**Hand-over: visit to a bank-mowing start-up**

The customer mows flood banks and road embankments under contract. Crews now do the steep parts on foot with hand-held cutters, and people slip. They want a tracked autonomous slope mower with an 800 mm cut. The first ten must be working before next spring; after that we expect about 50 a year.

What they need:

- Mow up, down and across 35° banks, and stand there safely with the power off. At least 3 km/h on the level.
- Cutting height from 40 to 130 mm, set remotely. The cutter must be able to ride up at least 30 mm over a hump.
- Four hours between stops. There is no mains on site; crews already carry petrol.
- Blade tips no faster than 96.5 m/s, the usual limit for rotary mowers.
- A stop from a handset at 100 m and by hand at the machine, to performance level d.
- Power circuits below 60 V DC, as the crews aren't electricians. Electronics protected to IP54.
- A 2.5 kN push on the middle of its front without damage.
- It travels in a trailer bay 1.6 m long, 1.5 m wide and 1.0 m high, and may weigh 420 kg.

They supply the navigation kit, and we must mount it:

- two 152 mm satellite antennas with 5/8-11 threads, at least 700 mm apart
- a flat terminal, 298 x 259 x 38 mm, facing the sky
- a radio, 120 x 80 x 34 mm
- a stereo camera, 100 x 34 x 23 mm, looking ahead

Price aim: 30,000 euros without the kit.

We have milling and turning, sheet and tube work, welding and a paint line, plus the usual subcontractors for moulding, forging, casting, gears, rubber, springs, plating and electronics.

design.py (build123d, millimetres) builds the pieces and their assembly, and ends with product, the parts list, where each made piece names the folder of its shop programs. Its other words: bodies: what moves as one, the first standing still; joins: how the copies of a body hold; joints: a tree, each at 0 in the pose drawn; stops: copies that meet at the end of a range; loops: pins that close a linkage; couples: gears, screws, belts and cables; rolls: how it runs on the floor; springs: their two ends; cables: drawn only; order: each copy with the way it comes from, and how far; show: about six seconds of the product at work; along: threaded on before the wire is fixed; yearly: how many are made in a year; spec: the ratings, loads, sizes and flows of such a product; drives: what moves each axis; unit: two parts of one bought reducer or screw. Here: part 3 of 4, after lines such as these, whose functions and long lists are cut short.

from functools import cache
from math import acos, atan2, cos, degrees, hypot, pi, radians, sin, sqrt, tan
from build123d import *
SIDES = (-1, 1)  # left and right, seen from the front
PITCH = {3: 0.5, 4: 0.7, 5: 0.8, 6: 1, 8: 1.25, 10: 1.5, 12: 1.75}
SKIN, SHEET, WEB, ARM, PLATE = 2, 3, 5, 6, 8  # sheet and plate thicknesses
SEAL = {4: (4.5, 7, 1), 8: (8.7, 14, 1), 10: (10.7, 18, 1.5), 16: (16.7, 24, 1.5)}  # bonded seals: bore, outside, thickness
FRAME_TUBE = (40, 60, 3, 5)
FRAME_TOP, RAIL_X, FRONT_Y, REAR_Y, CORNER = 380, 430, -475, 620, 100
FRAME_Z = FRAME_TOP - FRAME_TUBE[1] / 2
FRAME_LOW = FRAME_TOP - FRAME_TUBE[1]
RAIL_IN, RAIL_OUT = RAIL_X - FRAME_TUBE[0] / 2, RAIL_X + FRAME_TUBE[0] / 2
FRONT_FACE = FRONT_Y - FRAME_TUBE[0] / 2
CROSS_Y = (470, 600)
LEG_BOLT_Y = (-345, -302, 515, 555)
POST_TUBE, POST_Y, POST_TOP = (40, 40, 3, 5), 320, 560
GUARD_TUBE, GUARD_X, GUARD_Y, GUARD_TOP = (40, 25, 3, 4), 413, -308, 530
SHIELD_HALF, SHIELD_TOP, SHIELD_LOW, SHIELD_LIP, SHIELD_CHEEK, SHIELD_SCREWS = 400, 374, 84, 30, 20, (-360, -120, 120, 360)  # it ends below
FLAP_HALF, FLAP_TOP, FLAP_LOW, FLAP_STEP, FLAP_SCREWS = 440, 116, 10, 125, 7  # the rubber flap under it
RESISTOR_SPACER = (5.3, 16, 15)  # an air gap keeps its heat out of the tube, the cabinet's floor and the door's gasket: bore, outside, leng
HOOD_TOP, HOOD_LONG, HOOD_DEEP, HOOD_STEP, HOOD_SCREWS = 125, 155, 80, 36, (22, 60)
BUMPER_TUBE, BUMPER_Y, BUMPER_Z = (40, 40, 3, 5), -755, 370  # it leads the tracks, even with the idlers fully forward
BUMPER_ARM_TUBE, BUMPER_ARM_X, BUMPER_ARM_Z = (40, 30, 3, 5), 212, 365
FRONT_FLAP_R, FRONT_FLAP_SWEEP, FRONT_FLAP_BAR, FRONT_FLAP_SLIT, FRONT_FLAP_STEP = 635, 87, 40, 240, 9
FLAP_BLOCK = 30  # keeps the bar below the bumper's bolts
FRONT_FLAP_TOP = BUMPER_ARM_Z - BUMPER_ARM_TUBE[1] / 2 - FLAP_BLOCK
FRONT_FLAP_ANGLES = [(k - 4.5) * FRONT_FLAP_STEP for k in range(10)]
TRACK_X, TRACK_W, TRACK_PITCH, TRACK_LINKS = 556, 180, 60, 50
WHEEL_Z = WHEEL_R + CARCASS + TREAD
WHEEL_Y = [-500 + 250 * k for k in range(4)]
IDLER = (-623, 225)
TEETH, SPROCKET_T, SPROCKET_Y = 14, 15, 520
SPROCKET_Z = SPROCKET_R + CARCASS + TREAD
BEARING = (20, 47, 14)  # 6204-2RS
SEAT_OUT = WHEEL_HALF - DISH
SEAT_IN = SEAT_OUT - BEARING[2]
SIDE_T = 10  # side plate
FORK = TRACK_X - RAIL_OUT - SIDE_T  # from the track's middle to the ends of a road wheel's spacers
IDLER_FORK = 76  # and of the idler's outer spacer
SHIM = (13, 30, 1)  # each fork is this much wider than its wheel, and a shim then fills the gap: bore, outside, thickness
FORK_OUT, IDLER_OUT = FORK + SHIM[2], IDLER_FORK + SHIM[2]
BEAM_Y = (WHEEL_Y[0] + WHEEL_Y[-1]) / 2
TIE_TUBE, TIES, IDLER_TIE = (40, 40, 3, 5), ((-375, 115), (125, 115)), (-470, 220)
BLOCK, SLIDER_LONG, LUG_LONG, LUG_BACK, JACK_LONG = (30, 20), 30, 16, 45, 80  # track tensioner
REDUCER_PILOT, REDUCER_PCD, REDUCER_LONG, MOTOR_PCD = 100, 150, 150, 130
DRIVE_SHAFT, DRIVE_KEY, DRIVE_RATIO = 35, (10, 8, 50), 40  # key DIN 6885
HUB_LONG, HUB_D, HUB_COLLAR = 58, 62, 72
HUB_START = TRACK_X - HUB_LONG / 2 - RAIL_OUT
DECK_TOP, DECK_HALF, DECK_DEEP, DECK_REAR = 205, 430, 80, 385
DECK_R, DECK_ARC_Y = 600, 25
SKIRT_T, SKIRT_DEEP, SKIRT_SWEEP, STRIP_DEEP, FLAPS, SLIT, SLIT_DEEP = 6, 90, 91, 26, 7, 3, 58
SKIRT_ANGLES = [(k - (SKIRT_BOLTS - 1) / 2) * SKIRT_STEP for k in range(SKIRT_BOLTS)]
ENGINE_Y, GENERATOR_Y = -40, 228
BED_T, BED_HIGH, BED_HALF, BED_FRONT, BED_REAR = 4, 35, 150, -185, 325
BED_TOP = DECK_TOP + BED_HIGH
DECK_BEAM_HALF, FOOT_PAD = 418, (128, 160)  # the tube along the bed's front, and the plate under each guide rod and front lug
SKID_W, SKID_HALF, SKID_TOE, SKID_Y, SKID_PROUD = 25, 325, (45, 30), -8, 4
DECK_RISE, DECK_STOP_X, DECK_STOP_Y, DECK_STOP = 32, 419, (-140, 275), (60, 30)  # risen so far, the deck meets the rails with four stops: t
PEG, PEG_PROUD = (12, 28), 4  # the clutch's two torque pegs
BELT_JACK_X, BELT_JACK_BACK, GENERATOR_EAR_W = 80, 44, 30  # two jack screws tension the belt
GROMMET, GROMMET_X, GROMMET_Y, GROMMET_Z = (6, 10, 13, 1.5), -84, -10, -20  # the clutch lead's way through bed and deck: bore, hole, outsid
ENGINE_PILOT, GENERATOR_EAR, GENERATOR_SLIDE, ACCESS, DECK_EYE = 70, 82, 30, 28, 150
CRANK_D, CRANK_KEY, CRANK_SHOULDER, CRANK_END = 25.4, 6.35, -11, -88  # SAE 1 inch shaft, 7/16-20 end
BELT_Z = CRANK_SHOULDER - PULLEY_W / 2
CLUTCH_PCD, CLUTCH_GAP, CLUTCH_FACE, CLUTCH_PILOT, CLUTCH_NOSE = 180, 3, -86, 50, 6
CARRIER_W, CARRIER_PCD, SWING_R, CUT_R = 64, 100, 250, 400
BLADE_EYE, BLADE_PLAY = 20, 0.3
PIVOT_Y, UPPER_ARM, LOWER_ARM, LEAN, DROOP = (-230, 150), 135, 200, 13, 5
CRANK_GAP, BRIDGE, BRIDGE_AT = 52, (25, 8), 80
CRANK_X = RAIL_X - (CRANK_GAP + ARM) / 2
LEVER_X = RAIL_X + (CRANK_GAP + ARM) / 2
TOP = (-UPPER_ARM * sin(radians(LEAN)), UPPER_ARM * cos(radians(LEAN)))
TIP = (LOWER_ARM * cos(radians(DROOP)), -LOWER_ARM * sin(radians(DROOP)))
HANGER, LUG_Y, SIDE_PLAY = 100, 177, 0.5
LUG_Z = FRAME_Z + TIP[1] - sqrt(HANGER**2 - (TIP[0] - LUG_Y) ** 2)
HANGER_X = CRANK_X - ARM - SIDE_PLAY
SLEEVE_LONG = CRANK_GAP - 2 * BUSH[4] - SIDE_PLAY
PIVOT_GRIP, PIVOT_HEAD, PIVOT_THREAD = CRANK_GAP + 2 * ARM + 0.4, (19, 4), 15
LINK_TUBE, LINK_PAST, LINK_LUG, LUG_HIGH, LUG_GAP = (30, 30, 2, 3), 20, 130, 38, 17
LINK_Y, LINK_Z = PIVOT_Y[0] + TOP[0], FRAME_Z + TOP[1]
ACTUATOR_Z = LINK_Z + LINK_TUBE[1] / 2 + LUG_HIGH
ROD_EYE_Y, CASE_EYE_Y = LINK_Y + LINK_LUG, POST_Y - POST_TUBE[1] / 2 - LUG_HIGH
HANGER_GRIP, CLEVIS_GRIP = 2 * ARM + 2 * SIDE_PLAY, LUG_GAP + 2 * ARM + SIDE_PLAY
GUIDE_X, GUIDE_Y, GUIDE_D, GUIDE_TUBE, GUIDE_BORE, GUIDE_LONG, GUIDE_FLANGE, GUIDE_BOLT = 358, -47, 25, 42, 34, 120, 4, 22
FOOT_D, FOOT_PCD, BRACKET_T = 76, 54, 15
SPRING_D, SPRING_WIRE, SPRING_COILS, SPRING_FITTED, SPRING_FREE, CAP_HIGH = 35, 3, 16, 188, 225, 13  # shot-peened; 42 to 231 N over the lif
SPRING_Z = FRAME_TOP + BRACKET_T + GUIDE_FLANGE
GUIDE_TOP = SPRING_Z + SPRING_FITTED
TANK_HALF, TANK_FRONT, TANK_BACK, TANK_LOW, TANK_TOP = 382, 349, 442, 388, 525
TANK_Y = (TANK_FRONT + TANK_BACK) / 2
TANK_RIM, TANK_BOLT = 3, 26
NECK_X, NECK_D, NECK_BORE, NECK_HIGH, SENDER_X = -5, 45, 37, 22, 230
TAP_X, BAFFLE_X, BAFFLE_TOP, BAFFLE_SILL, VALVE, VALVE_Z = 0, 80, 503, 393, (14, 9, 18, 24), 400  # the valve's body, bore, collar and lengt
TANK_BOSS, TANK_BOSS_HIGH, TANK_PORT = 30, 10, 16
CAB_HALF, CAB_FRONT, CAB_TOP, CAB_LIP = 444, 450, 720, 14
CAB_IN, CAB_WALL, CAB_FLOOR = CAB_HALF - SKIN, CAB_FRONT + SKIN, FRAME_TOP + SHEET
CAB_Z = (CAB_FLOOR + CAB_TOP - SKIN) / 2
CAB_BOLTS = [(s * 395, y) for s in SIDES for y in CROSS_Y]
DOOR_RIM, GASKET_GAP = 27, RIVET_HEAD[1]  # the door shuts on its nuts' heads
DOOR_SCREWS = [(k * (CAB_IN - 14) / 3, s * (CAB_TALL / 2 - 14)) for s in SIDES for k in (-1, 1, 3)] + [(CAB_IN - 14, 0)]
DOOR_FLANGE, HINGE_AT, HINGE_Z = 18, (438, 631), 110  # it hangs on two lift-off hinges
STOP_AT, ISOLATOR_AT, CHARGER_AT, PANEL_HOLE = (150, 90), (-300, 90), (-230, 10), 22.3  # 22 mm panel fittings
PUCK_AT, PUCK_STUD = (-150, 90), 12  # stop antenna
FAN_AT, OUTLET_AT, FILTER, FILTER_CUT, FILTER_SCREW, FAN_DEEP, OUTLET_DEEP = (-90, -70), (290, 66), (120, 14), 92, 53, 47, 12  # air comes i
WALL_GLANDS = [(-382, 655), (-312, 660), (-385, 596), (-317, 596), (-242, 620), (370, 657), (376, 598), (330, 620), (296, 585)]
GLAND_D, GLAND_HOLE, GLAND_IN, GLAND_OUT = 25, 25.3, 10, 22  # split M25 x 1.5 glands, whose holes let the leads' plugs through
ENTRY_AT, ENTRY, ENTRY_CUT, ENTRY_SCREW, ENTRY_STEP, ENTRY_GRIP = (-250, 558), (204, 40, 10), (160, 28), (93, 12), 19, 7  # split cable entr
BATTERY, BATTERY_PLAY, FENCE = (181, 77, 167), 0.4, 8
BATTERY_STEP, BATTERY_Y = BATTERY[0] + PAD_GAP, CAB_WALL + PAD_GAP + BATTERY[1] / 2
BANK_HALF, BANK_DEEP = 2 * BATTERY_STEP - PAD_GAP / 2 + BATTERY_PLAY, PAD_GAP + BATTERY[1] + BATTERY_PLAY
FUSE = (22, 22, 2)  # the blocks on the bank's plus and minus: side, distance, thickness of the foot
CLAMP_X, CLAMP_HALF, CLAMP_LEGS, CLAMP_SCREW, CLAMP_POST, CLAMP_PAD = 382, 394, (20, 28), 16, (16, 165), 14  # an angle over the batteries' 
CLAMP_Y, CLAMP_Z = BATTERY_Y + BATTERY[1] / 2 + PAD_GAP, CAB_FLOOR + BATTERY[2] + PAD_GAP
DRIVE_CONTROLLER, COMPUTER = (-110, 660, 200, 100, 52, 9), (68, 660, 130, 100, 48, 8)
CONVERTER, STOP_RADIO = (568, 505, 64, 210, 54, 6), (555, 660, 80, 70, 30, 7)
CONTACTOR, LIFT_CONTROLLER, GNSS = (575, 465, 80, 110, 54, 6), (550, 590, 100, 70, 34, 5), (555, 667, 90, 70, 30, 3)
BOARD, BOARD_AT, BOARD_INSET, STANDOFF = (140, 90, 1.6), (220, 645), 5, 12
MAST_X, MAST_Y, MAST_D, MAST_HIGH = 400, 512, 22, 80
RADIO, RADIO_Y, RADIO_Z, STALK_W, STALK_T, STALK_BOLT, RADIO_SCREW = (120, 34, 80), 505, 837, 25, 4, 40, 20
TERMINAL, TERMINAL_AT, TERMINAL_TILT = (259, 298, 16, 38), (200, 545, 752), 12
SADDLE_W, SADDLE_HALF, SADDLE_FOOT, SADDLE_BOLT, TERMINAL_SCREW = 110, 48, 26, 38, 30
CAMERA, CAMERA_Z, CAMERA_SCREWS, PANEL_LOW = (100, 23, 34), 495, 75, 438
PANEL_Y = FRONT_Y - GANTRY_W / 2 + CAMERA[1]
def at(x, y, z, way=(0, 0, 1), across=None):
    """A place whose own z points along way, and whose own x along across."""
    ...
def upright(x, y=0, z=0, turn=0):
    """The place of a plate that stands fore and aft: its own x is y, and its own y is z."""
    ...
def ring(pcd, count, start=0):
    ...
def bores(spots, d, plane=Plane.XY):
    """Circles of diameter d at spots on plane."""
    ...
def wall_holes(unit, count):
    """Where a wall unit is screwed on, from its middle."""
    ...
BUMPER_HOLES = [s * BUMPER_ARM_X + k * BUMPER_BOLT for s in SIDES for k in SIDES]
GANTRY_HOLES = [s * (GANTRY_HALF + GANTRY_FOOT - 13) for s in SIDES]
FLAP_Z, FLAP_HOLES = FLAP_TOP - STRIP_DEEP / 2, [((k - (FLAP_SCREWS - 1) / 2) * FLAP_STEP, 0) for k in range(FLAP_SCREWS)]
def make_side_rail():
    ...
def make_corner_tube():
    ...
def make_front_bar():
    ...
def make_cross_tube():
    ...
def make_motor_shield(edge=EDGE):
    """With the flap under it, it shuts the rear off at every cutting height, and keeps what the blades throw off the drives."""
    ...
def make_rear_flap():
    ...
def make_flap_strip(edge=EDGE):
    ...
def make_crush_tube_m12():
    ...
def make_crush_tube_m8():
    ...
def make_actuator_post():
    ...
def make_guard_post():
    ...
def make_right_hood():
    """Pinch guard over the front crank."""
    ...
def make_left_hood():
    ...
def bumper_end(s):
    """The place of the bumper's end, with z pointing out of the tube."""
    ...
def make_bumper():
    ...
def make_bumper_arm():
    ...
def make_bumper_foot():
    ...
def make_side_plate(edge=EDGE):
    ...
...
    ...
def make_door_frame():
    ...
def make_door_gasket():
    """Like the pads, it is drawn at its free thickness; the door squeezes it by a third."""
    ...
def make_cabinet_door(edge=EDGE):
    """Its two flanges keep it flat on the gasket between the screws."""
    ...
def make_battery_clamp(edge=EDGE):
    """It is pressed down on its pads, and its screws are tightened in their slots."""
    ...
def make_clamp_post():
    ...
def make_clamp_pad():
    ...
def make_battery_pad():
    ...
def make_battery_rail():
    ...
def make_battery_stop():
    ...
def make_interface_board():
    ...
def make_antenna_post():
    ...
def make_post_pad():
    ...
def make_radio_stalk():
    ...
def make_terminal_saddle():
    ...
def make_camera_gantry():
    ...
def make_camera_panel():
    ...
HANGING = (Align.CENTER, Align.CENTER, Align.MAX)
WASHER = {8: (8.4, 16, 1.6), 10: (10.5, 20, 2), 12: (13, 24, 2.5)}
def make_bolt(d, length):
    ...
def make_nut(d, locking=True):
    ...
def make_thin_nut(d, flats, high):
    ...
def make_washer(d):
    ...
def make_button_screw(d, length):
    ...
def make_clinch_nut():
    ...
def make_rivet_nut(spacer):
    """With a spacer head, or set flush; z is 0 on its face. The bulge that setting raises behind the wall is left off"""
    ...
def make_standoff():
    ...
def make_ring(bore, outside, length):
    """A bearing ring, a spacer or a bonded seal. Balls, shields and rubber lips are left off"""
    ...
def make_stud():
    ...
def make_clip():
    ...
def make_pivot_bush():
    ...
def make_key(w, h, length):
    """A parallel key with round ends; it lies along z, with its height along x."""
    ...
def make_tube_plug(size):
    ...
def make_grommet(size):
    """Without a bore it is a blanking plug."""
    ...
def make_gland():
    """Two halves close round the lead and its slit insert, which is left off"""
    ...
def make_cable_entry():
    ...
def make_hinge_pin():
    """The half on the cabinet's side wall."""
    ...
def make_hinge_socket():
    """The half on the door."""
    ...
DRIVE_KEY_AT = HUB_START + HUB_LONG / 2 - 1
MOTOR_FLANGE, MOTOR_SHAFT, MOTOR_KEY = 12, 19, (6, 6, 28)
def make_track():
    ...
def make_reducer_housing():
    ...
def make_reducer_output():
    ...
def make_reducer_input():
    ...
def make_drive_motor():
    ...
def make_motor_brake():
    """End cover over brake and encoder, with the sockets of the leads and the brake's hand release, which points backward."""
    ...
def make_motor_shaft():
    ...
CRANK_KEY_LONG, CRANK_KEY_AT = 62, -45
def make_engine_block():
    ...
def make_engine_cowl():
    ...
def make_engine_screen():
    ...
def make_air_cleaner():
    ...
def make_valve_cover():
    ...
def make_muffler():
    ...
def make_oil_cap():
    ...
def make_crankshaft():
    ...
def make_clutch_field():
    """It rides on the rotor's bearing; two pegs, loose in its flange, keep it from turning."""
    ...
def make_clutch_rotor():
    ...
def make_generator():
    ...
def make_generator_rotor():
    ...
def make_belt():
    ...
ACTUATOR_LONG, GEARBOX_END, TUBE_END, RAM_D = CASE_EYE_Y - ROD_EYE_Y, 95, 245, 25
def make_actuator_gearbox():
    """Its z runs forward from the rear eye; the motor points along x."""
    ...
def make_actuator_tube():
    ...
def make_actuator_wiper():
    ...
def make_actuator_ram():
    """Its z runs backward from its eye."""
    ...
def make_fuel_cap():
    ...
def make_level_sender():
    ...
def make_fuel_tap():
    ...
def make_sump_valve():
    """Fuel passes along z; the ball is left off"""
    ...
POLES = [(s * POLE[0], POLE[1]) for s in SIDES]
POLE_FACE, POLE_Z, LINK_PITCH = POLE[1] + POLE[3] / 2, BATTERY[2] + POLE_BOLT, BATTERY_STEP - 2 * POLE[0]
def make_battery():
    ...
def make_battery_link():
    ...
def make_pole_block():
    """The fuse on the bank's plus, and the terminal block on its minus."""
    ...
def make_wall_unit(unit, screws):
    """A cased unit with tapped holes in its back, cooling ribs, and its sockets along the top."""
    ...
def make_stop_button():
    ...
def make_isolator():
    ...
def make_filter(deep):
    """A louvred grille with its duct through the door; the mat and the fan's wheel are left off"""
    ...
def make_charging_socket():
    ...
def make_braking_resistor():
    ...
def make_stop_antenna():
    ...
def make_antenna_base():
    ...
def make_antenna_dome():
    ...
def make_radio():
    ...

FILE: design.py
@cache
def make_terminal():
    w, length, t, whole = TERMINAL
    with BuildPart() as dish:
        with BuildSketch(Plane.XY.offset(whole - t)):
            RectangleRounded(w, length, 6)
        extrude(amount=t)
        fillet(dish.faces().sort_by(Axis.Z)[-1].edges(), 2)
        with BuildSketch():
            RectangleRounded(SADDLE_W + 10, 2 * SADDLE_HALF + 10, 10)
        with BuildSketch(Plane.XY.offset(whole - t)):
            RectangleRounded(w - 70, length - 90, 20)
        loft()
        extrude(bores(TERMINAL_HOLES, 4), 10, mode=Mode.SUBTRACT)
    return dish.part


@cache
def make_camera():
    """Its z points forward from its back."""
    w, d, h = CAMERA
    with BuildPart() as camera:
        with BuildSketch():
            RectangleRounded(w, h, 4)
        extrude(amount=d)
        with BuildSketch(Plane.XY.offset(d)):
            with Locations((0, 2)):
                RectangleRounded(w - 12, h - 12, 3)
        extrude(amount=-2, mode=Mode.SUBTRACT)
        extrude(bores([(s * CAMERA_SCREWS / 2, 0) for s in SIDES], 4), 10, mode=Mode.SUBTRACT)
        Cylinder(6, 8, align=HANGING)
    return camera.part


@cache
def make_camera_window():
    w, d, h = CAMERA
    with BuildPart() as window:
        with BuildSketch(Plane.XY.offset(d - 2)):
            with Locations((0, 2)):
                RectangleRounded(w - 12, h - 12, 3)
                with GridLocations(35, 0, 3, 1):
                    Circle(4.5, mode=Mode.SUBTRACT)
        extrude(amount=1.5)
    return window.part


# ---------------------------------------------------------------- Where the copies stand; left before right

UP, DOWN, AHEAD, BACK = (0, 0, 1), (0, 0, -1), (0, -1, 0), (0, 1, 0)
out = lambda s: (s, 0, 0)
facing = lambda s: Rot(0, 0, 90 - 90 * s)  # a right-hand piece turned round for the left
lifted = lambda places, z: [p * Pos(0, 0, z) for p in places]
beyond = lambda places, grip: [p * Pos(0, 0, -grip) * Rot(180, 0, 0) for p in places]  # the far face of what a bolt passes through

RAILS = [at(s * RAIL_X, 0, FRAME_Z, (0, 0, s), BACK) for s in SIDES]
CORNERS = [at(s * (RAIL_X - CORNER / 2), FRONT_Y + CORNER / 2, FRAME_Z, UP, (1, s, 0)) for s in SIDES]
GUARDS = [at(s * GUARD_X, GUARD_Y, FRAME_TOP, (0, -s, 0), UP) for s in SIDES]
HOOD_X, HOOD_Y = GUARD_X - GUARD_TUBE[0] / 2 - SKIN, GUARD_Y - GUARD_TUBE[1] / 2
HOOD_SCREW_PLACES = [at(s * HOOD_X, GUARD_Y, GUARD_TOP - z, out(-s)) for s in SIDES for z in HOOD_SCREWS]
SHIELD = Pos(0, CROSS_Y[0] - FRAME_TUBE[0] / 2, FRAME_Z)
SHIELD_SCREW_PLACES = [SHIELD * at(x, -SKIN, 0, AHEAD) for x in SHIELD_SCREWS]
FLAP = SHIELD * at(0, -SKIN, FLAP_Z - FRAME_Z, AHEAD)
FLAP_BOLTS = [FLAP * Pos(*spot, SKIRT_T + SHEET) for spot in FLAP_HOLES]
RESISTOR_PLACE = at(0, REAR_Y + RESISTOR_SPACER[2], FRAME_Z, BACK)
RESISTOR_SEATS = [at(s * SHIELD_SCREWS[-1], REAR_Y, FRAME_Z, BACK) for s in SIDES]
GUARD_SCREWS = HOOD_SCREW_PLACES + SHIELD_SCREW_PLACES
BUMPER_PLACE = Pos(0, BUMPER_Y, BUMPER_Z)
BUMPER_BOLTS = [at(x, FRONT_FACE - ARM, FRAME_Z, AHEAD) for x in BUMPER_HOLES]
BUMPER_NUTS = beyond(BUMPER_BOLTS, ARM + FRAME_TUBE[0])

HUBS = [(y, WHEEL_Z) for y in WHEEL_Y] + [IDLER]
WHEELS = [at(s * TRACK_X, y, z, out(s)) for s in SIDES for y, z in HUBS]
ROAD_WHEELS, IDLERS = WHEELS[0:4] + WHEELS[5:9], [WHEELS[4], WHEELS[9]]
ends = lambda places, z: [q for p in places for q in (p * Rot(180, 0, 0) * Pos(0, 0, z), p * Pos(0, 0, z))]  # inner, then outer
BEARINGS = ends(WHEELS, SEAT_IN)
SPACERS = ends(ROAD_WHEELS, SEAT_OUT) + ends(IDLERS, SEAT_OUT)[::2]
SHIMS = lifted(ROAD_WHEELS, FORK) + lifted(IDLERS, IDLER_FORK)
AXLE_WASHERS = [q for p in ROAD_WHEELS for q in (p * Rot(180, 0, 0) * Pos(0, 0, FORK + SIDE_T), p * Pos(0, 0, FORK_OUT + WEB))]
SLIDER_X = [(s, side, s * (TRACK_X + side * (face + BLOCK[1] / 2))) for s in SIDES for side, face in ((-1, FORK + SIDE_T), (1, IDLER_OUT + PLATE))]
SLIDERS = [at(x, *IDLER, out(s * side)) for s, side, x in SLIDER_X]
JACK_LUGS = [at(x, IDLER[0] + LUG_BACK + LUG_LONG / 2, IDLER[1], BACK, UP) for s, side, x in SLIDER_X]
JACK_SCREWS = [at(x, IDLER[0] + SLIDER_LONG / 2 + JACK_LONG, IDLER[1], BACK, UP) for s, side, x in SLIDER_X]
LEG_BOLTS = [at(s * (RAIL_OUT + SIDE_T), y, FRAME_Z, out(s)) for s in SIDES for y in LEG_BOLT_Y]
LEG_NUTS = beyond(LEG_BOLTS, SIDE_T + FRAME_TUBE[0])
DRIVES = [at(s * RAIL_OUT, SPROCKET_Y, SPROCKET_Z, out(s)) for s in SIDES]
MOTORS = lifted(DRIVES, -REDUCER_LONG)
REDUCER_BOLTS = [p * Pos(x, y, SIDE_T) for p in DRIVES for x, y in ring(REDUCER_PCD, 4, 45)]
MOTOR_BOLTS = beyond([p * Pos(x, y) for p in MOTORS for x, y in ring(MOTOR_PCD, 4, 45)], MOTOR_FLANGE)

DECK, ARC = Pos(0, 0, DECK_TOP), Pos(0, DECK_ARC_Y, DECK_TOP)
ENGINE, GENERATOR = Pos(0, ENGINE_Y, BED_TOP), Pos(0, GENERATOR_Y, BED_TOP)
SKIRT_BOLT_PLACES = [ARC * radial(a, DECK_R + SKIRT_T + SHEET) for a in SKIRT_ANGLES]
SKIRT_NUTS = beyond(SKIRT_BOLT_PLACES, SKIRT_T + 2 * SHEET + 0.06)
FRONT_FLAP = Pos(0, DECK_ARC_Y, FRONT_FLAP_TOP)
FRONT_FLAP_BOLTS = [FRONT_FLAP * p * Pos(0, 0, SKIRT_T + SHEET) for p in FRONT_FLAP_HOLES]
FRONT_FLAP_NUTS = beyond(FRONT_FLAP_BOLTS, SKIRT_T + SHEET + WEB + 0.06)
FLAP_BLOCKS = [Pos(s * BUMPER_ARM_X, DECK_ARC_Y - sqrt((FRONT_FLAP_R + WEB / 2) ** 2 - BUMPER_ARM_X**2), FRONT_FLAP_TOP + FLAP_BLOCK / 2) for s in SIDES]
ENGINE_BOLTS = [at(x, y, BED_TOP - BED_T, DOWN) for x, y in ENGINE_HOLES + GENERATOR_HOLES]
DECK_BEAM = Pos(0, BED_FRONT - POST_TUBE[0] / 2, DECK_TOP + POST_TUBE[1] / 2)
TUBE_PLUGS = [p for s in SIDES for p in (BUMPER_PLACE * bumper_end(s), Pos(s * RAIL_X, POST_Y, POST_TOP))] + [DECK_BEAM * at(s * DECK_BEAM_HALF, 0, 0, out(s)) for s in SIDES]
BELT_JACKS = [at(s * BELT_JACK_X, GENERATOR_Y, BED_TOP + BLOCK[1] / 2, AHEAD) for s in SIDES]
JACK_LUGS += lifted(BELT_JACKS, BELT_JACK_BACK)
JACK_SCREWS += lifted(BELT_JACKS, GENERATOR_EAR_W / 2 + JACK_LONG)
GROMMETS = [at(-BED_HALF, GROMMET_Y, BED_TOP + GROMMET_Z, out(1)), at(GROMMET_X, GROMMET_Y, DECK_TOP, DOWN)]
CARRIER = ENGINE * Pos(0, 0, CLUTCH_FACE - PLATE)
CRANK_WASHER = ENGINE * at(0, 0, CLUTCH_FACE - CLUTCH_NOSE, DOWN)
CARRIER_BOLTS = [CARRIER * at(x, y, 0, DOWN) for x, y in ring(CARRIER_PCD, 4, 45)]
SWINGS = [CARRIER * facing(s) * Pos(SWING_R, 0) for s in SIDES]
BLADE_BOLTS = beyond(SWINGS, BLADE_SEAT + 4)
FOOT_BOLTS = [Pos(x, y, DECK_TOP + ARM) for x, y in FOOT_HOLES]

CRANKS = [(s, y) for s in SIDES for y in PIVOT_Y]
PIVOTS = [at(s * RAIL_X, y + dy, FRAME_Z + dz, out(s)) for dy, dz in ((0, 0), TOP) for s, y in CRANKS]  # four in the rails, then four in the links
PIVOT_PINS = beyond(PIVOTS, CRANK_GAP / 2 + ARM)
PIVOT_NUTS = beyond(PIVOT_PINS, PIVOT_GRIP)
HANGER_TURN = degrees(atan2(LUG_Z - FRAME_Z - TIP[1], LUG_Y - TIP[0]))
HANGER_PINS = [at(s * (CRANK_X + ARM / 2), y + dy, z, out(s)) for dy, z in ((TIP[0], FRAME_Z + TIP[1]), (LUG_Y, LUG_Z)) for s, y in CRANKS]
ACTUATOR_PINS = [at(s * (RAIL_X - LUG_GAP / 2 - ARM), y, ACTUATOR_Z, out(-s)) for s in SIDES for y in (ROD_EYE_Y, CASE_EYE_Y)]
CLIPS = beyond(HANGER_PINS, HANGER_GRIP) + beyond(ACTUATOR_PINS, CLEVIS_GRIP)
ACTUATOR_LUGS = [upright(s * RAIL_X + k * (LUG_GAP + ARM) / 2, y, ACTUATOR_Z, turn) for s in SIDES for y, turn in ((ROD_EYE_Y, 0), (CASE_EYE_Y, 90)) for k in SIDES]
ACTUATORS = [at(s * RAIL_X, CASE_EYE_Y, ACTUATOR_Z, AHEAD, out(-s)) for s in SIDES]
GUIDES = [Pos(s * GUIDE_X, GUIDE_Y) * facing(s) for s in SIDES]
GUIDE_BOLTS = [Pos(s * RAIL_X, GUIDE_Y + k * GUIDE_BOLT, FRAME_TOP + BRACKET_T) for s in SIDES for k in SIDES]
TANK_BOLTS = [Pos(s * RAIL_X, TANK_Y + k * TANK_BOLT, FRAME_TOP + SHEET) for s in SIDES for k in SIDES]
CABINET_BOLTS = [Pos(x, y, CAB_FLOOR) for x, y in CAB_BOLTS]
GANTRY_BOLTS = [Pos(x, FRONT_Y, FRAME_TOP + SHEET) for x in GANTRY_HOLES]
FRAME_BOLTS = GUIDE_BOLTS + TANK_BOLTS + CABINET_BOLTS + GANTRY_BOLTS
FRAME_NUTS = [at(p.position.X, p.position.Y, FRAME_LOW, DOWN) for p in FRAME_BOLTS]
TANK_BOSSES = [Pos(SENDER_X, TANK_Y, TANK_TOP), at(TAP_X, TANK_Y, TANK_LOW, DOWN)]
SENDER, TAP = lifted(TANK_BOSSES, TANK_BOSS_HIGH + SEAL[16][2])

on_front = lambda x, z, y=CAB_WALL: at(x, y, z, BACK, (-1, 0, 0))
on_side = lambda s, unit: at(s * CAB_IN, unit[0], unit[1], out(-s), (0, -s, 0))
on_door = lambda spot, y=REAR_Y + GASKET_GAP + SKIN: on_front(0, CAB_Z, y) * Pos(*spot)
GLANDS = [at(x, CAB_FRONT, z, AHEAD) for x, z in WALL_GLANDS]
ENTRY_PLACE = at(*ENTRY_AT, FRAME_TOP, DOWN)
ENTRY_BOLTS = [ENTRY_PLACE * Pos(*spot, ENTRY[2]) for spot in ENTRY_HOLES]
UNIT_SCREWS = [at(x, CAB_FRONT, z, AHEAD) for x, z in FRONT_SCREWS] + [at(s * CAB_HALF, y, z, out(s)) for s in SIDES for y, z in SIDE_SCREWS[s]]
BOARD_Y = CAB_FRONT + STANDOFF
BOARD_PLACE = on_front(*BOARD_AT, BOARD_Y)
BATTERIES = [Pos((k - 1.5) * BATTERY_STEP, BATTERY_Y, CAB_FLOOR) for k in range(4)]
POLE_PLACES = [p * at(x, POLE_FACE, POLE_Z, BACK, (0, 0, -x)) for p in BATTERIES for x, _ in POLES]
MINUS_POLE, PLUS_POLE = POLE_PLACES[0], POLE_PLACES[-1]
CLAMP = Pos(0, CLAMP_Y, CLAMP_Z)
CLAMP_BOLTS = [CLAMP * at(s * CLAMP_X, SKIN, -CLAMP_SCREW, BACK) for s in SIDES]
CLAMP_PADS = [CLAMP * at(0, -CLAMP_PAD + SHEET, 0, DOWN), on_front(0, CAB_FLOOR + BATTERY[2] / 2), CLAMP * at(0, 0, -CLAMP_PAD, AHEAD)]
DOOR_SCREW_PLACES = [on_door(spot) for spot in DOOR_SCREWS]
FILTER_SCREW_PLACES = beyond([on_door(spot) for spot in FILTER_SCREWS], SKIN)
HINGES = [Pos(*HINGE_AT, CAB_Z + s * HINGE_Z) for s in SIDES]
FLUSH_NUTS, SPACER_NUTS = lifted(GUARD_SCREWS, -SKIN) + RESISTOR_SEATS, lifted(DOOR_SCREW_PLACES, -SKIN)
MASTS = [Pos(s * MAST_X, MAST_Y, CAB_TOP) * facing(s) for s in SIDES]
SADDLE = Pos(*TERMINAL_AT[:2], CAB_TOP)
DISH_PLACE = Pos(*TERMINAL_AT) * Rot(TERMINAL_TILT, 0, 0)
STUDS = [Pos(x, y, CAB_TOP) for x, y in STUD_HOLES]
CAMERA_PLACE = at(0, PANEL_Y, CAMERA_Z, AHEAD)
TERMINAL_SCREWS = beyond([DISH_PLACE * Pos(x, y) for x, y in TERMINAL_HOLES], SKIN)
RADIO_SCREWS = [at(s * (RADIO[0] / 2 + STALK_T), RADIO_Y, RADIO_Z + k * RADIO_SCREW, out(s)) for s in SIDES for k in SIDES]
CAMERA_SCREW_PLACES = beyond([CAMERA_PLACE * Pos(s * CAMERA_SCREWS / 2, 0) for s in SIDES], SKIN)

if __name__ == "__main__":
    assembly = Compound(children=[
        Pos(0, FRONT_Y, FRAME_Z) * make_front_bar(),  # Front bar-1
        *[p * make_side_rail() for p in RAILS],  # Side rail
        *[p * make_corner_tube() for p in CORNERS],  # Corner tube
        *[Pos(0, y, FRAME_Z) * facing(-s) * make_cross_tube() for s, y in zip(SIDES, CROSS_Y)],  # Cross tube

        *[p * make_crush_tube_m12() for p in lifted(LEG_NUTS + BUMPER_NUTS, -FRAME_TUBE[0])],  # Crush tube M12
        *[p * make_crush_tube_m8() for p in lifted(FRAME_NUTS, -FRAME_TUBE[1])],  # Crush tube M8
        *[at(s * RAIL_X, REAR_Y, FRAME_Z, BACK) * make_tube_plug(FRAME_TUBE) for s in SIDES],  # Rail plug
        *[at(s * RAIL_X, POST_Y, FRAME_TOP, AHEAD, UP) * make_actuator_post() for s in SIDES],  # Actuator post
        *[p * make_guard_post() for p in GUARDS],  # Guard post
        Pos(-HOOD_X, HOOD_Y, GUARD_TOP) * make_left_hood(),  # Left hood-1
        Pos(HOOD_X, HOOD_Y, GUARD_TOP) * make_right_hood(),  # Right hood-1
        SHIELD * make_motor_shield(),  # Motor shield-1
        FLAP * make_rear_flap(),  # Rear flap-1
        FLAP * Pos(0, 0, SKIRT_T) * make_flap_strip(),  # Flap strip-1
        *[p * make_bolt(6, 16) for p in FLAP_BOLTS],  # Flap screw with thread lock
        *[p * make_clinch_nut() for p in beyond(FLAP_BOLTS, SHEET + SKIRT_T + SKIN) + beyond(ENTRY_BOLTS, ENTRY[2] + SHEET)],  # Clinch nut
        RESISTOR_PLACE * make_braking_resistor(),  # Braking resistor-1
        *[p * make_ring(*RESISTOR_SPACER) for p in RESISTOR_SEATS],  # Resistor spacer
        *[p * make_button_screw(5, 30) for p in lifted(RESISTOR_SEATS, RESISTOR_SPACER[2] + SKIN)],  # Resistor screw with thread lock
        *[p * make_button_screw(5, 12) for p in GUARD_SCREWS],  # Guard screw with thread lock
        *[p * make_rivet_nut(False) for p in FLUSH_NUTS],  # Flush rivet nut
        BUMPER_PLACE * make_bumper(),  # Bumper-1
        *[at(s * BUMPER_ARM_X, FRONT_FACE - ARM, BUMPER_ARM_Z, UP, AHEAD) * make_bumper_arm() for s in SIDES],  # Bumper arm
        *[at(s * BUMPER_ARM_X, FRONT_FACE, FRAME_Z, AHEAD) * make_bumper_foot() for s in SIDES],  # Bumper foot
        *[p * make_tube_plug(POST_TUBE) for p in TUBE_PLUGS],  # Tube plug
        *[p * make_bolt(12, 65) for p in BUMPER_BOLTS],  # Bumper bolt
        *[p * make_flap_block() for p in FLAP_BLOCKS],  # Flap block
        FRONT_FLAP * make_front_flap_bar(),  # Front flap bar-1
        FRONT_FLAP * make_front_flap(),  # Front flap-1
        FRONT_FLAP * make_front_flap_strip(),  # Front flap strip-1
        *[p * make_bolt(8, 25) for p in FRONT_FLAP_BOLTS],  # Front flap bolt
        *[p * make_washer(10) for p in ENGINE_BOLTS],  # Washer M10
        *[upright(s * (RAIL_OUT + SIDE_T / 2)) * make_side_plate() for s in SIDES],  # Side plate
        *[Pos(s * (TRACK_X + FORK_OUT), BEAM_Y) * facing(s) * make_outer_beam() for s in SIDES],  # Outer beam
        *[upright(s * (TRACK_X + IDLER_OUT + PLATE / 2)) * make_idler_plate() for s in SIDES],  # Idler plate
        *[Pos(s * (RAIL_OUT + SIDE_T), y, z) * facing(s) * make_beam_tie() for s in SIDES for y, z in TIES],  # Beam tie
        *[Pos(s * (RAIL_OUT + SIDE_T), *IDLER_TIE) * facing(s) * make_idler_tie() for s in SIDES],  # Idler tie
        *[p * make_bolt(12, 70) for p in LEG_BOLTS],  # Leg bolt
        *[p * make_washer(12) for p in AXLE_WASHERS + LEG_NUTS + BUMPER_NUTS],  # Washer M12
        *[p * make_nut(12) for p in lifted(LEG_NUTS, WASHER[12][2]) + lifted(SWINGS, PLATE) + lifted(BUMPER_NUTS, WASHER[12][2])],  # Lock nut M12
        *[p * make_wheel() for p in WHEELS],  # Wheel
        *[p * make_wheel_axle() for p in ROAD_WHEELS],  # Wheel axle
        *[p * make_idler_axle() for p in IDLERS],  # Idler axle
        *[p * make_ring(BEARING[0], 28.6, BEARING[2]) for p in BEARINGS],  # Bearing inner ring
        *[p * make_ring(28.8, *BEARING[1:]) for p in BEARINGS],  # Bearing outer ring
        *[p * make_axle_spacer() for p in SPACERS],  # Axle spacer
        *[p * make_idler_spacer() for p in lifted(IDLERS, SEAT_OUT)],  # Idler spacer
        *[p * make_ring(*SHIM) for p in SHIMS],  # Axle shim
        *[p * make_bolt(12, 30) for p in lifted(AXLE_WASHERS, WASHER[12][2]) + lifted(DRIVES, HUB_START + HUB_LONG + ARM)],  # Axle bolt with thread lock
        *[p * make_axle_slider() for p in SLIDERS],  # Axle slider
        *[p * make_bolt(12, 50) for p in lifted(SLIDERS, BLOCK[1] / 2)],  # Idler bolt with thread lock
        *[p * make_jack_lug() for p in JACK_LUGS],  # Jack lug
        *[p * make_bolt(10, JACK_LONG) for p in JACK_SCREWS],  # Jack screw
        *[p * make_nut(10, False) for p in lifted(JACK_LUGS, LUG_LONG / 2)],  # Jack nut
        *[Pos(s * TRACK_X) * make_track() for s in SIDES],  # Track
        *[upright(s * TRACK_X, SPROCKET_Y, SPROCKET_Z) * make_sprocket() for s in SIDES],  # Sprocket
        *[p * make_sprocket_hub() for p in lifted(DRIVES, HUB_START)],  # Sprocket hub
        *[p * Pos(DRIVE_SHAFT / 2 - 5, 0, DRIVE_KEY_AT) * make_key(*DRIVE_KEY) for p in DRIVES],  # Sprocket key
        *[p * make_end_washer() for p in lifted(DRIVES, HUB_START + HUB_LONG) + [CRANK_WASHER]],  # End washer
        *[p * make_reducer_housing() for p in DRIVES],  # Reducer housing
        *[p * make_reducer_output() for p in DRIVES],  # Reducer output
        *[p * make_reducer_input() for p in DRIVES],  # Reducer input
        *[p * make_drive_motor() for p in MOTORS],  # Drive motor
        *[p * make_motor_brake() for p in MOTORS],  # Motor brake and encoder
        *[p * make_motor_shaft() for p in MOTORS],  # Motor shaft
        *[p * make_bolt(10, 25) for p in REDUCER_BOLTS + lifted(ENGINE_BOLTS, WASHER[10][2])],  # Flange bolt with thread lock
        *[p * make_bolt(8, 25) for p in MOTOR_BOLTS],  # Motor bolt with thread lock
        DECK * make_deck_shell(),  # Deck shell-1
        ARC * make_deck_wall(),  # Deck wall-1
        DECK_BEAM * at(-DECK_BEAM_HALF, 0, 0, BACK) * make_deck_beam(),  # Deck beam-1
        *[p * make_foot_pad() for p in lifted(GUIDES, DECK_TOP - SHEET - WEB)],  # Foot pad
        *[DECK * Pos(s * (DECK_HALF - SHEET - SKID_W / 2), SKID_Y, -DECK_DEEP - SKID_PROUD) * make_skid() for s in SIDES],  # Skid
        ARC * make_skirt(),  # Skirt-1
        ARC * make_clamp_strip(),  # Clamp strip-1
        *[p * make_bolt(8, 25) for p in SKIRT_BOLT_PLACES],  # Deck bolt
        *[p * make_bolt(8, 25) for p in FOOT_BOLTS],  # Foot bolt
        *[p * make_nut(8) for p in SKIRT_NUTS + beyond(FOOT_BOLTS, ARM + SHEET + WEB) + lifted(FRAME_NUTS + PIVOT_NUTS, WASHER[8][2]) + FRONT_FLAP_NUTS],  # Lock nut M8
        Pos(0, 0, BED_TOP) * make_engine_bed(),  # Engine bed-1
        *[p * make_grommet(GROMMET) for p in GROMMETS],  # Grommet
        *[Pos(x, y, DECK_TOP - SHEET) * make_grommet((0, ACCESS, ACCESS + 6, 2)) for x, y in ENGINE_HOLES],  # Access plug
        Pos(0, 0, DECK_TOP - SHEET - SKIN) * make_belt_cover(),  # Belt cover-1
        *[at(x, y, DECK_TOP - SHEET - SKIN, DOWN) * make_bolt(6, 10) for x, y in HATCH_HOLES],  # Cover screw with thread lock
        *[upright(s * CRANK_X, y + LUG_Y, LUG_Z) * make_deck_lug() for s, y in CRANKS],  # Deck lug
        *[upright(s * DECK_STOP_X, y, DECK_TOP) * make_deck_stop() for s in SIDES for y in DECK_STOP_Y],  # Deck stop
        ENGINE * make_engine_block(),  # Engine block-1
        ENGINE * make_engine_cowl(),  # Engine cowl-1
        ENGINE * make_engine_screen(),  # Engine screen-1
        ENGINE * make_air_cleaner(),  # Air cleaner-1
        ENGINE * make_valve_cover(),  # Valve cover-1
        ENGINE * make_muffler(),  # Muffler-1
        ENGINE * make_oil_cap(),  # Oil cap-1
        ENGINE * make_crankshaft(),  # Crankshaft-1
        ENGINE * Pos(PULLEY_KEYWAY - CRANK_KEY - 0.2, 0, CRANK_KEY_AT) * make_key(CRANK_KEY, CRANK_KEY, CRANK_KEY_LONG),  # Crank key-1
        ENGINE * Pos(0, 0, BELT_Z) * make_engine_pulley(),  # Engine pulley-1
        ENGINE * Pos(0, 0, BELT_Z) * make_belt(),  # Belt-1
        GENERATOR * make_generator(),  # Generator-1
        GENERATOR * make_generator_rotor(),  # Generator rotor-1
        ENGINE * make_clutch_field(),  # Clutch field-1
        ENGINE * make_clutch_rotor(),  # Clutch rotor-1
        *[Pos(x, y, DECK_TOP) * make_clinch_nut() for x, y in HATCH_HOLES],  # Deck nut
        *[DECK * Pos(x, y, PEG_PROUD - PEG[1]) * make_torque_peg() for x, y in CLUTCH_HOLES],  # Torque peg
        CRANK_WASHER * Pos(0, 0, ARM) * make_bolt(11.11, 38),  # Crank bolt with thread lock-1
        CARRIER * make_blade_carrier(),  # Blade carrier-1
        *[p * make_bolt(10, 20) for p in CARRIER_BOLTS],  # Carrier bolt with thread lock
        *[p * make_swing_blade() for p in lifted(SWINGS, -WEB - BLADE_PLAY)],  # Swing blade
        *[p * make_blade_bush() for p in SWINGS],  # Blade bush
        *[p * make_bolt(12, 35) for p in BLADE_BOLTS],  # Blade bolt
        *[upright(s * CRANK_X, y, FRAME_Z) * make_bell_crank() for s, y in CRANKS],  # Bell crank
        *[upright(s * LEVER_X, y, FRAME_Z) * make_outer_lever() for s, y in CRANKS],  # Outer lever
        *[upright(s * RAIL_X, y, FRAME_Z, LEAN) * Pos(0, BRIDGE_AT) * make_crank_bridge() for s, y in CRANKS],  # Crank bridge
        *[at(s * RAIL_X, LINK_Y, LINK_Z, UP, BACK) * make_drag_link() for s in SIDES],  # Drag link
        *[p * make_actuator_lug() for p in ACTUATOR_LUGS],  # Actuator lug
        *[upright(s * HANGER_X, y + TIP[0], FRAME_Z + TIP[1], HANGER_TURN) * make_hanger() for s, y in CRANKS],  # Hanger
        *[p * make_pivot_sleeve() for p in lifted(PIVOTS, -SLEEVE_LONG / 2)],  # Pivot sleeve
        *[p * make_pivot_bush() for p in ends(PIVOTS, SLEEVE_LONG / 2)],  # Pivot bush
        *[p * make_pivot_pin() for p in PIVOT_PINS],  # Pivot pin
        *[p * make_hanger_pin() for p in HANGER_PINS],  # Hanger pin
        *[p * make_actuator_pin() for p in ACTUATOR_PINS],  # Actuator pin
        *[p * make_clip() for p in CLIPS],  # Pin clip
        *[p * make_actuator_gearbox() for p in ACTUATORS],  # Actuator gearbox
        *[p * make_actuator_tube() for p in ACTUATORS],  # Actuator tube
        *[p * make_actuator_wiper() for p in ACTUATORS],  # Actuator wiper
        *[p * make_actuator_ram() for p in beyond(ACTUATORS, -ACTUATOR_LONG)],  # Actuator ram
        *[p * make_guide_bracket() for p in lifted(GUIDES, FRAME_TOP)],  # Guide bracket
        *[p * make_guide_tube() for p in lifted(GUIDES, FRAME_TOP + BRACKET_T - GUIDE_LONG)],  # Guide tube
        *[p * make_guide_bush() for p in lifted(GUIDES, FRAME_TOP + BRACKET_T)],  # Guide bush
        *[p * make_guide_rod() for p in lifted(GUIDES, DECK_TOP)],  # Guide rod
        *[p * make_rod_foot() for p in lifted(GUIDES, DECK_TOP)],  # Rod foot
        *[p * make_float_spring() for p in lifted(GUIDES, SPRING_Z)],  # Float spring
        *[p * make_spring_cap() for p in lifted(GUIDES, GUIDE_TOP)],  # Spring cap
        *[p * make_bolt(12, 30) for p in lifted(GUIDES, GUIDE_TOP + CAP_HIGH)],  # Cap bolt with thread lock
        *[p * make_bolt(8, 90) for p in GUIDE_BOLTS],  # Guide bolt
        *[p * make_bolt(8, 80) for p in TANK_BOLTS + lifted(CABINET_BOLTS, SEAL[8][2]) + GANTRY_BOLTS],  # Frame bolt
        *[p * make_ring(*SEAL[8]) for p in CABINET_BOLTS],  # Bonded seal M8
        *[p * make_washer(8) for p in FRAME_NUTS + PIVOT_NUTS],  # Washer M8
        Pos(0, 0, 0) * make_tank_shell(),  # Tank shell-1
        at(0, TANK_BACK, (TANK_TOP + TANK_LOW) / 2, BACK, (-1, 0, 0)) * make_tank_back(),  # Tank back-1
        *[upright(s * BAFFLE_X) * make_tank_baffle() for s in SIDES],  # Tank baffle
        *[at(s * (BAFFLE_X - SKIN / 2), TANK_Y, VALVE_Z, out(-s)) * make_sump_valve() for s in SIDES],  # Sump valve
        *[Pos(s * TANK_HALF, TANK_Y, FRAME_TOP) * facing(s) * make_tank_end() for s in SIDES],  # Tank end
        Pos(NECK_X, TANK_Y, TANK_TOP) * make_filler_neck(),  # Filler neck-1
        *[p * make_tank_boss() for p in TANK_BOSSES],  # Tank boss
        Pos(NECK_X, TANK_Y, TANK_TOP + NECK_HIGH) * make_fuel_cap(),  # Fuel cap-1
        SENDER * make_level_sender(),  # Level sender-1
        TAP * Rot(0, 0, 90) * make_fuel_tap(),  # Fuel tap-1
        *[p * make_ring(*SEAL[16]) for p in lifted(TANK_BOSSES, TANK_BOSS_HIGH)],  # Bonded seal M16
        Pos(0, 0, 0) * make_cabinet_shell(),  # Cabinet shell-1
        Pos(0, 0, CAB_TOP) * make_cabinet_roof(),  # Cabinet roof-1
        Pos(0, 0, FRAME_TOP) * make_cabinet_floor(),  # Cabinet floor-1
        on_door((0, 0), REAR_Y - SHEET) * make_door_frame(),  # Door frame-1
        on_door((0, 0), REAR_Y) * make_door_gasket(),  # Door gasket-1
        on_door((0, 0), REAR_Y + GASKET_GAP) * make_cabinet_door(),  # Cabinet door-1
        *[p * make_hinge_pin() for p in HINGES],  # Hinge pin
        *[p * make_hinge_socket() for p in HINGES],  # Hinge socket
        *[p * make_button_screw(5, 12) for p in DOOR_SCREW_PLACES],  # Door screw with nylon patch
        *[p * make_rivet_nut(True) for p in SPACER_NUTS],  # Spacer rivet nut
        on_door(STOP_AT) * make_stop_button(),  # Emergency stop button-1
        on_door(ISOLATOR_AT) * make_isolator(),  # Battery isolator-1
        on_door(CHARGER_AT) * make_charging_socket(),  # Charging socket-1
        *[p * make_thin_nut(22, 27, 5) for p in beyond([on_door(spot) for spot in (STOP_AT, ISOLATOR_AT, CHARGER_AT)], SKIN)],  # Panel nut
        on_door(FAN_AT) * make_filter(FAN_DEEP),  # Filter fan-1
        on_door(OUTLET_AT) * make_filter(OUTLET_DEEP),  # Outlet filter-1
        on_door(PUCK_AT) * make_stop_antenna(),  # Stop antenna-1
        beyond([on_door(PUCK_AT)], SKIN)[0] * make_thin_nut(PUCK_STUD, 18, 6),  # Antenna nut-1
        *[p * make_gland() for p in GLANDS],  # Cable gland
        *[p * make_thin_nut(GLAND_D, 32, 6) for p in beyond(GLANDS, SKIN)],  # Gland nut
        ENTRY_PLACE * make_cable_entry(),  # Cable entry-1
        *[p * make_bolt(6, 20) for p in ENTRY_BOLTS + CLAMP_BOLTS],  # Cabinet screw with nylon patch
        *[p * make_battery() for p in BATTERIES],  # Battery
        Pos(0, CAB_WALL + BANK_DEEP + FENCE / 2, CAB_FLOOR + FENCE / 2) * make_battery_rail(),  # Battery rail-1
        *[at(s * (BANK_HALF + FENCE / 2), CAB_WALL + BANK_DEEP / 2, CAB_FLOOR + FENCE / 2, UP, BACK) * make_battery_stop() for s in SIDES],  # Battery stop
        PLUS_POLE * make_pole_block(),  # Battery fuse-1
        MINUS_POLE * make_pole_block(),  # Minus block-1
        *[on_front(k * BATTERY_STEP, CAB_FLOOR + POLE_Z, BATTERY_Y + POLE_FACE) * make_battery_link() for k in (-1, 0, 1)],  # Battery link
        *[p * make_bolt(5, 10) for p in lifted(POLE_PLACES, FUSE[2])],  # Terminal bolt
        CLAMP * make_battery_clamp(),  # Battery clamp-1
        *[Pos(s * CLAMP_X, CLAMP_Y - CLAMP_POST[0] / 2, CAB_FLOOR) * make_clamp_post() for s in SIDES],  # Clamp post
        *[p * make_clamp_pad() for p in CLAMP_PADS],  # Clamp pad
        *[p * upright(BATTERY[0] / 2, 0, BATTERY[2] / 2) * make_battery_pad() for p in BATTERIES[:3]],  # Battery pad
        on_front(*DRIVE_CONTROLLER[:2]) * make_wall_unit(DRIVE_CONTROLLER, 4),  # Drive controller-1
        on_front(*COMPUTER[:2]) * make_wall_unit(COMPUTER, 4),  # Computer-1
        on_side(-1, CONVERTER) * make_wall_unit(CONVERTER, 2),  # Converter-1
        on_side(-1, STOP_RADIO) * make_wall_unit(STOP_RADIO, 2),  # Stop receiver-1
        on_side(1, CONTACTOR) * make_wall_unit(CONTACTOR, 2),  # Main contactor-1
        on_side(1, LIFT_CONTROLLER) * make_wall_unit(LIFT_CONTROLLER, 2),  # Lift controller-1
        on_side(1, GNSS) * make_wall_unit(GNSS, 2),  # GNSS receiver-1
        *[p * make_button_screw(4, 10) for p in lifted(UNIT_SCREWS, SEAL[4][2]) + TERMINAL_SCREWS + RADIO_SCREWS + CAMERA_SCREW_PLACES + FILTER_SCREW_PLACES],  # Unit screw with nylon patch
        *[p * make_ring(*SEAL[4]) for p in UNIT_SCREWS],  # Bonded seal M4
        *[on_front(x, z, CAB_FRONT) * make_standoff() for x, z in STANDOFFS],  # Standoff
        BOARD_PLACE * make_interface_board(),  # Interface board-1
        *[on_front(x, z, BOARD_Y + BOARD[2]) * make_button_screw(3, 8) for x, z in STANDOFFS],  # Board screw with nylon patch
        *[p * make_antenna_post() for p in MASTS],  # Antenna post
        *[p * make_post_pad() for p in beyond(MASTS, SKIN)],  # Post pad
        *[p * make_ring(*SEAL[10]) for p in beyond(MASTS, SKIN + ARM)],  # Bonded seal M10
        *[p * make_bolt(10, 25) for p in beyond(MASTS, SKIN + ARM + SEAL[10][2])],  # Post bolt with thread lock
        *[p * make_antenna_base() for p in lifted(MASTS, MAST_HIGH)],  # Antenna base
        *[p * make_antenna_dome() for p in lifted(MASTS, MAST_HIGH)],  # Antenna dome
        Pos(0, RADIO_Y, CAB_TOP) * make_radio_stalk(),  # Radio stalk-1
        Pos(0, RADIO_Y, RADIO_Z) * make_radio(),  # Radio modem-1
        SADDLE * make_terminal_saddle(),  # Terminal saddle-1
        DISH_PLACE * make_terminal(),  # Satellite terminal-1
        *[p * make_stud() for p in lifted(STUDS, -SKIN)],  # Roof stud
        *[p * make_nut(5) for p in lifted(STUDS[:2], STALK_T) + lifted(STUDS[2:], SKIN)],  # Lock nut M5
        Pos(0, FRONT_Y, FRAME_TOP) * make_camera_gantry(),  # Camera gantry-1
        CAMERA_PLACE * Pos(0, 0, -SKIN) * make_camera_panel(),  # Camera panel-1
        CAMERA_PLACE * make_camera(),  # Stereo camera-1
        CAMERA_PLACE * make_camera_window(),  # Camera window-1
    ])

BLACK, RUBBER, ZINC, GOLD = "#14181d paint", "#2e3134 rubber", "zinc steel", "#c8b560 paint"

STEEL, S355, DC01, FREE, STAINLESS = "mild steel S235", "structural steel S355", "steel DC01", "free-cutting steel 11SMnPb30", "stainless steel 304"
ENGINE_UNIT = "petrol engine, vertical shaft, 452 cc, 30 N m, governed to 2250 rpm and 7 kW, with pulse fuel pump, and throttle servo and speed encoder to IP54"
MOTOR_UNIT = "brushless servo motor 48 V 1500 W 3000 rpm 4.8 N m with encoder and 12 N m spring brake with hand release, IP65"
REDUCER_UNIT = "planetary reducer 40:1, size 130, 260 N m rated, 520 N m peak, tapered roller output bearings, double lip seal"
ACTUATOR_UNIT = "linear actuator 12 V 3000 N, 8 mm/s, 90 mm stroke, self-locking, with end switches and Hall encoder, IP65"
CLUTCH_UNIT = "electromagnetic blade clutch and brake 12 V 45 W, 110 N m, 1 inch bore"
GENERATOR_UNIT = "starter-generator 48 V 3 kW with IP54 regulator and SPA pulley"
BEARING_UNIT = "ball bearing 6204-2RS, 20 x 47 x 14"
ANTENNA_UNIT = "GNSS survey antenna 152 mm, 5/8-11 mount, TNC socket"
CAMERA_UNIT = "stereo depth camera, USB, IP67"

made = lambda material, finish, *names: {n: {"folder": n.lower().replace(" ", "_"), "material": material, "finish": finish} for n in names}
bought = lambda what, finish, material, grams, *threads: {"bought": what, "finish": finish, "material": material, "grams": grams, **({"threads": list(threads)} if threads else {})}
thread = lambda d, start, end, pitch=None, male=False: {"male": male, "d": d, "pitch": pitch or PITCH[d], "from": list(start), "to": list(end)}
taps = lambda d, spots, z0, z1: [thread(d, (*p, z0), (*p, z1)) for p in spots]
wall_unit = lambda what, unit, screws, finish, grams: bought(what, finish, "aluminium", grams, *taps(4, wall_holes(unit, screws), 0, 10))
copies = lambda name, *numbers: [f"{name}-{n}" for n in numbers]
run = lambda name, first, count: copies(name, *range(first, first + count))
xyz = lambda v: [round(c, 4) for c in v]
way_of = lambda place: xyz(Plane(place).z_dir)
put = lambda names, way=UP, travel=60: {"put": [names] if isinstance(names, str) else names, "from": list(way), "travel": travel}
led = lambda names, *path: {"put": [names] if isinstance(names, str) else names, "path": [list(move) for move in path]}
group = lambda name, steps, way, travel: [{"group": name, "steps": steps}, put("@" + name, way, travel)]
joined = lambda how, one, *others: [[one, other, how] for other in others]
SIDE_NAMES, THROUGH_DOOR = ("left", "right"), (0, 220, 0)
WHEEL_NAMES = [f"{side} {name}" for side in SIDE_NAMES for name in ("road wheel 1", "road wheel 2", "road wheel 3", "road wheel 4", "idler")]
CRANK_NAMES = [f"{side} {end}" for side in SIDE_NAMES for end in ("front", "rear")]


def fit(name, first, places, travel):
    """Steps that put copies on along their own axes, those of one direction together."""
    ways = {}
    for n, place in enumerate(places, first):
        ways.setdefault(tuple(way_of(place)), []).append(f"{name}-{n}")
    return [put(names, way, travel) for way, names in ways.items()]


def hinge(name, on, moves, point, axis, **more):
    return {"name": name, "type": "hinge", "on": on, "moves": moves, "at": xyz(point), "axis": list(axis), **more}


def wheel_steps(k):
    """Wheel k with its axle, bearings and spacers."""
    s, side, n = SIDES[k // 5], k // 5, k % 5
    axle_copy = f"Idler axle-{side + 1}" if n == 4 else f"Wheel axle-{4 * side + n + 1}"
    spacers = [f"Axle spacer-{17 + side}", f"Idler spacer-{side + 1}"] if n == 4 else run("Axle spacer", 8 * side + 2 * n + 1, 2)
    steps = [put(f"Wheel-{k + 1}"), put(axle_copy, out(s), 220)]
    for e, way in enumerate((out(-s), out(s))):
        steps += [put([f"Bearing inner ring-{2 * k + e + 1}", f"Bearing outer ring-{2 * k + e + 1}"], way, 70), put(spacers[e], way, 60)]
    return group(WHEEL_NAMES[k], steps, AHEAD if n == 4 else DOWN, 170)


def track_steps(i):
    s, n = SIDES[i], i + 1
    inner, outer = out(-s), out(s)
    steps = [put(f"Side plate-{n}"), put(run("Beam tie", 2 * i + 1, 2) + [f"Idler tie-{n}"], outer), put(f"Outer beam-{n}", outer), put(f"Idler plate-{n}", outer),
             put(f"Jack lug-{2 * i + 1}", inner), put(f"Jack lug-{2 * i + 2}", outer)]
    for k in range(5):
        steps += wheel_steps(5 * i + k)
    steps += [put(run("Axle shim", 4 * i + 1, 4), DOWN), put(f"Axle shim-{9 + i}", AHEAD)]
    steps += fit("Washer M12", 8 * i + 1, AXLE_WASHERS[8 * i : 8 * i + 8], 10) + fit("Axle bolt with thread lock", 8 * i + 1, AXLE_WASHERS[8 * i : 8 * i + 8], 40)
    steps += fit("Axle slider", 2 * i + 1, SLIDERS[2 * i : 2 * i + 2], 30) + fit("Idler bolt with thread lock", 2 * i + 1, SLIDERS[2 * i : 2 * i + 2], 60)
    steps += [put(run("Jack nut", 2 * i + 1, 2), BACK, 20), put(run("Jack screw", 2 * i + 1, 2), BACK, 90)]
    steps += [put([f"Reducer housing-{n}", f"Reducer output-{n}", f"Reducer input-{n}"], inner, 150), put(run("Flange bolt with thread lock", 4 * i + 1, 4), outer, 40),
              put([f"Drive motor-{n}", f"Motor brake and encoder-{n}", f"Motor shaft-{n}"], inner), put(run("Motor bolt with thread lock", 4 * i + 1, 4), inner, 30), put(f"Sprocket key-{n}", BACK, 20)]
    steps += group(f"{SIDE_NAMES[i]} sprocket", [put(f"Sprocket hub-{n}"), put(f"Sprocket-{n}", outer)], outer, 80)
    steps += [put(f"End washer-{n}", outer), put(f"Axle bolt with thread lock-{17 + i}", outer), {"put": [f"Track-{n}"], "in_place": "wound"}]
    return group(f"{SIDE_NAMES[i]} track unit", steps, outer, 480)


def pivot_steps(k):
    return [put(f"Pivot pin-{k + 1}", way_of(PIVOT_PINS[k]), 90), put(f"Washer M8-{k + 15}", way_of(PIVOT_NUTS[k]), 25), put(f"Lock nut M8-{k + 43}", way_of(PIVOT_NUTS[k]), 25)]


def pin_steps(pin, k):
    return [put(pin, [-c for c in way_of(CLIPS[k])], 40), put(f"Pin clip-{k + 1}", xyz(-Plane(CLIPS[k]).x_dir), 20)]


def crank_steps(k):
    s = SIDES[k // 2]
    crank = [put(f"Bell crank-{k + 1}"), put(f"Crank bridge-{k + 1}", out(s)), put(f"Outer lever-{k + 1}", out(s)), put(f"Hanger-{k + 1}", out(-s)), *pin_steps(f"Hanger pin-{k + 1}", k)]
    return group(f"{CRANK_NAMES[k]} crank", crank, UP, 260) + pivot_steps(k)


def lift_steps(i):
    """One side's guide and spring, then its drag link and actuator."""
    s, n = SIDES[i], i + 1
    guide = [put(f"Guide bracket-{n}"), put(f"Guide tube-{n}", DOWN, 80), put(f"Guide bush-{n}", UP, 130)]
    link = [put(f"Drag link-{n}"), put(run("Pivot sleeve", 2 * i + 5, 2), out(s)), put(run("Actuator lug", 4 * i + 1, 2)), *fit("Pivot bush", 4 * i + 9, ends(PIVOTS, 0)[4 * i + 8 : 4 * i + 12], 20)]
    return [*group(f"{SIDE_NAMES[i]} guide", guide, UP, 340), put(run("Guide bolt", 2 * i + 1, 2), UP, 92), put(f"Float spring-{n}", UP, 200), put(f"Spring cap-{n}"), put(f"Cap bolt with thread lock-{n}"),
            *group(f"{SIDE_NAMES[i]} drag link", link, UP, 80), *pivot_steps(2 * i + 4), *pivot_steps(2 * i + 5), put([f"Actuator {part}-{n}" for part in ("gearbox", "tube", "wiper", "ram")], UP, 70),
            *pin_steps(f"Actuator pin-{2 * i + 1}", 2 * i + 8), *pin_steps(f"Actuator pin-{2 * i + 2}", 2 * i + 9)]


def leg_steps(i):
    """Bolts one track unit to its rail: the front nuts come from above, the rear ones from behind."""
    inward, steps = (-SIDES[i] * 70, 0, 0), [put(run("Leg bolt", 4 * i + 1, 4), out(SIDES[i]), 80)]
    for name, first in (("Washer M12", 4 * i + 17), ("Lock nut M12", 4 * i + 1)):
        steps += [led(run(name, first, 2), inward, (0, 0, 300)), led(run(name, first + 2, 2), inward, (0, 0, -70), THROUGH_DOOR)]
    return steps


def flap_nut_steps():
    """The front flap's nuts come down behind its bar, past the bumper's arms and the frame, and sideways to their bolts."""
    aside = (-12, 12, -12, 12, 12, -12, -12, 12, -12, 12)
    return [led(f"Lock nut M8-{51 + k}", [13 * c for c in way_of(p)], (u * cos(radians(a)), u * sin(radians(a)), 0), (0, 0, 300))
            for k, (p, a, u) in enumerate(zip(FRONT_FLAP_NUTS, FRONT_FLAP_ANGLES, aside))]


ENGINE_COPIES = [f"{name}-1" for name in ("Engine block", "Engine cowl", "Engine screen", "Air cleaner", "Valve cover", "Muffler", "Oil cap")]
SHIELD_STEPS = [put("Motor shield-1"), put(run("Clinch nut", 1, FLAP_SCREWS), BACK), put("Rear flap-1", AHEAD), put("Flap strip-1", AHEAD), put(run("Flap screw with thread lock", 1, FLAP_SCREWS), AHEAD)]
FRAME_STEPS = [
    put("Front bar-1"), put(run("Corner tube", 1, 2)), put(run("Side rail", 1, 2)), put(run("Cross tube", 1, 2)),
    *fit("Crush tube M12", 1, LEG_BOLTS + BUMPER_BOLTS, 45), put(run("Crush tube M8", 1, len(FRAME_BOLTS)), UP, 65), put(run("Actuator post", 1, 2) + run("Guard post", 1, 2)),
    *fit("Pivot sleeve", 1, PIVOTS[:4], 60), put(copies("Actuator lug", 3, 4, 7, 8), AHEAD), *fit("Pivot bush", 1, ends(PIVOTS[:4], 0), 20),
    put(run("Rail plug", 1, 2), BACK), put(copies("Tube plug", 2, 4)), *fit("Flush rivet nut", 1, FLUSH_NUTS, 25),
    *group("shield", SHIELD_STEPS, AHEAD, 60), put(run("Guard screw with thread lock", 5, 4), AHEAD, 20),
]
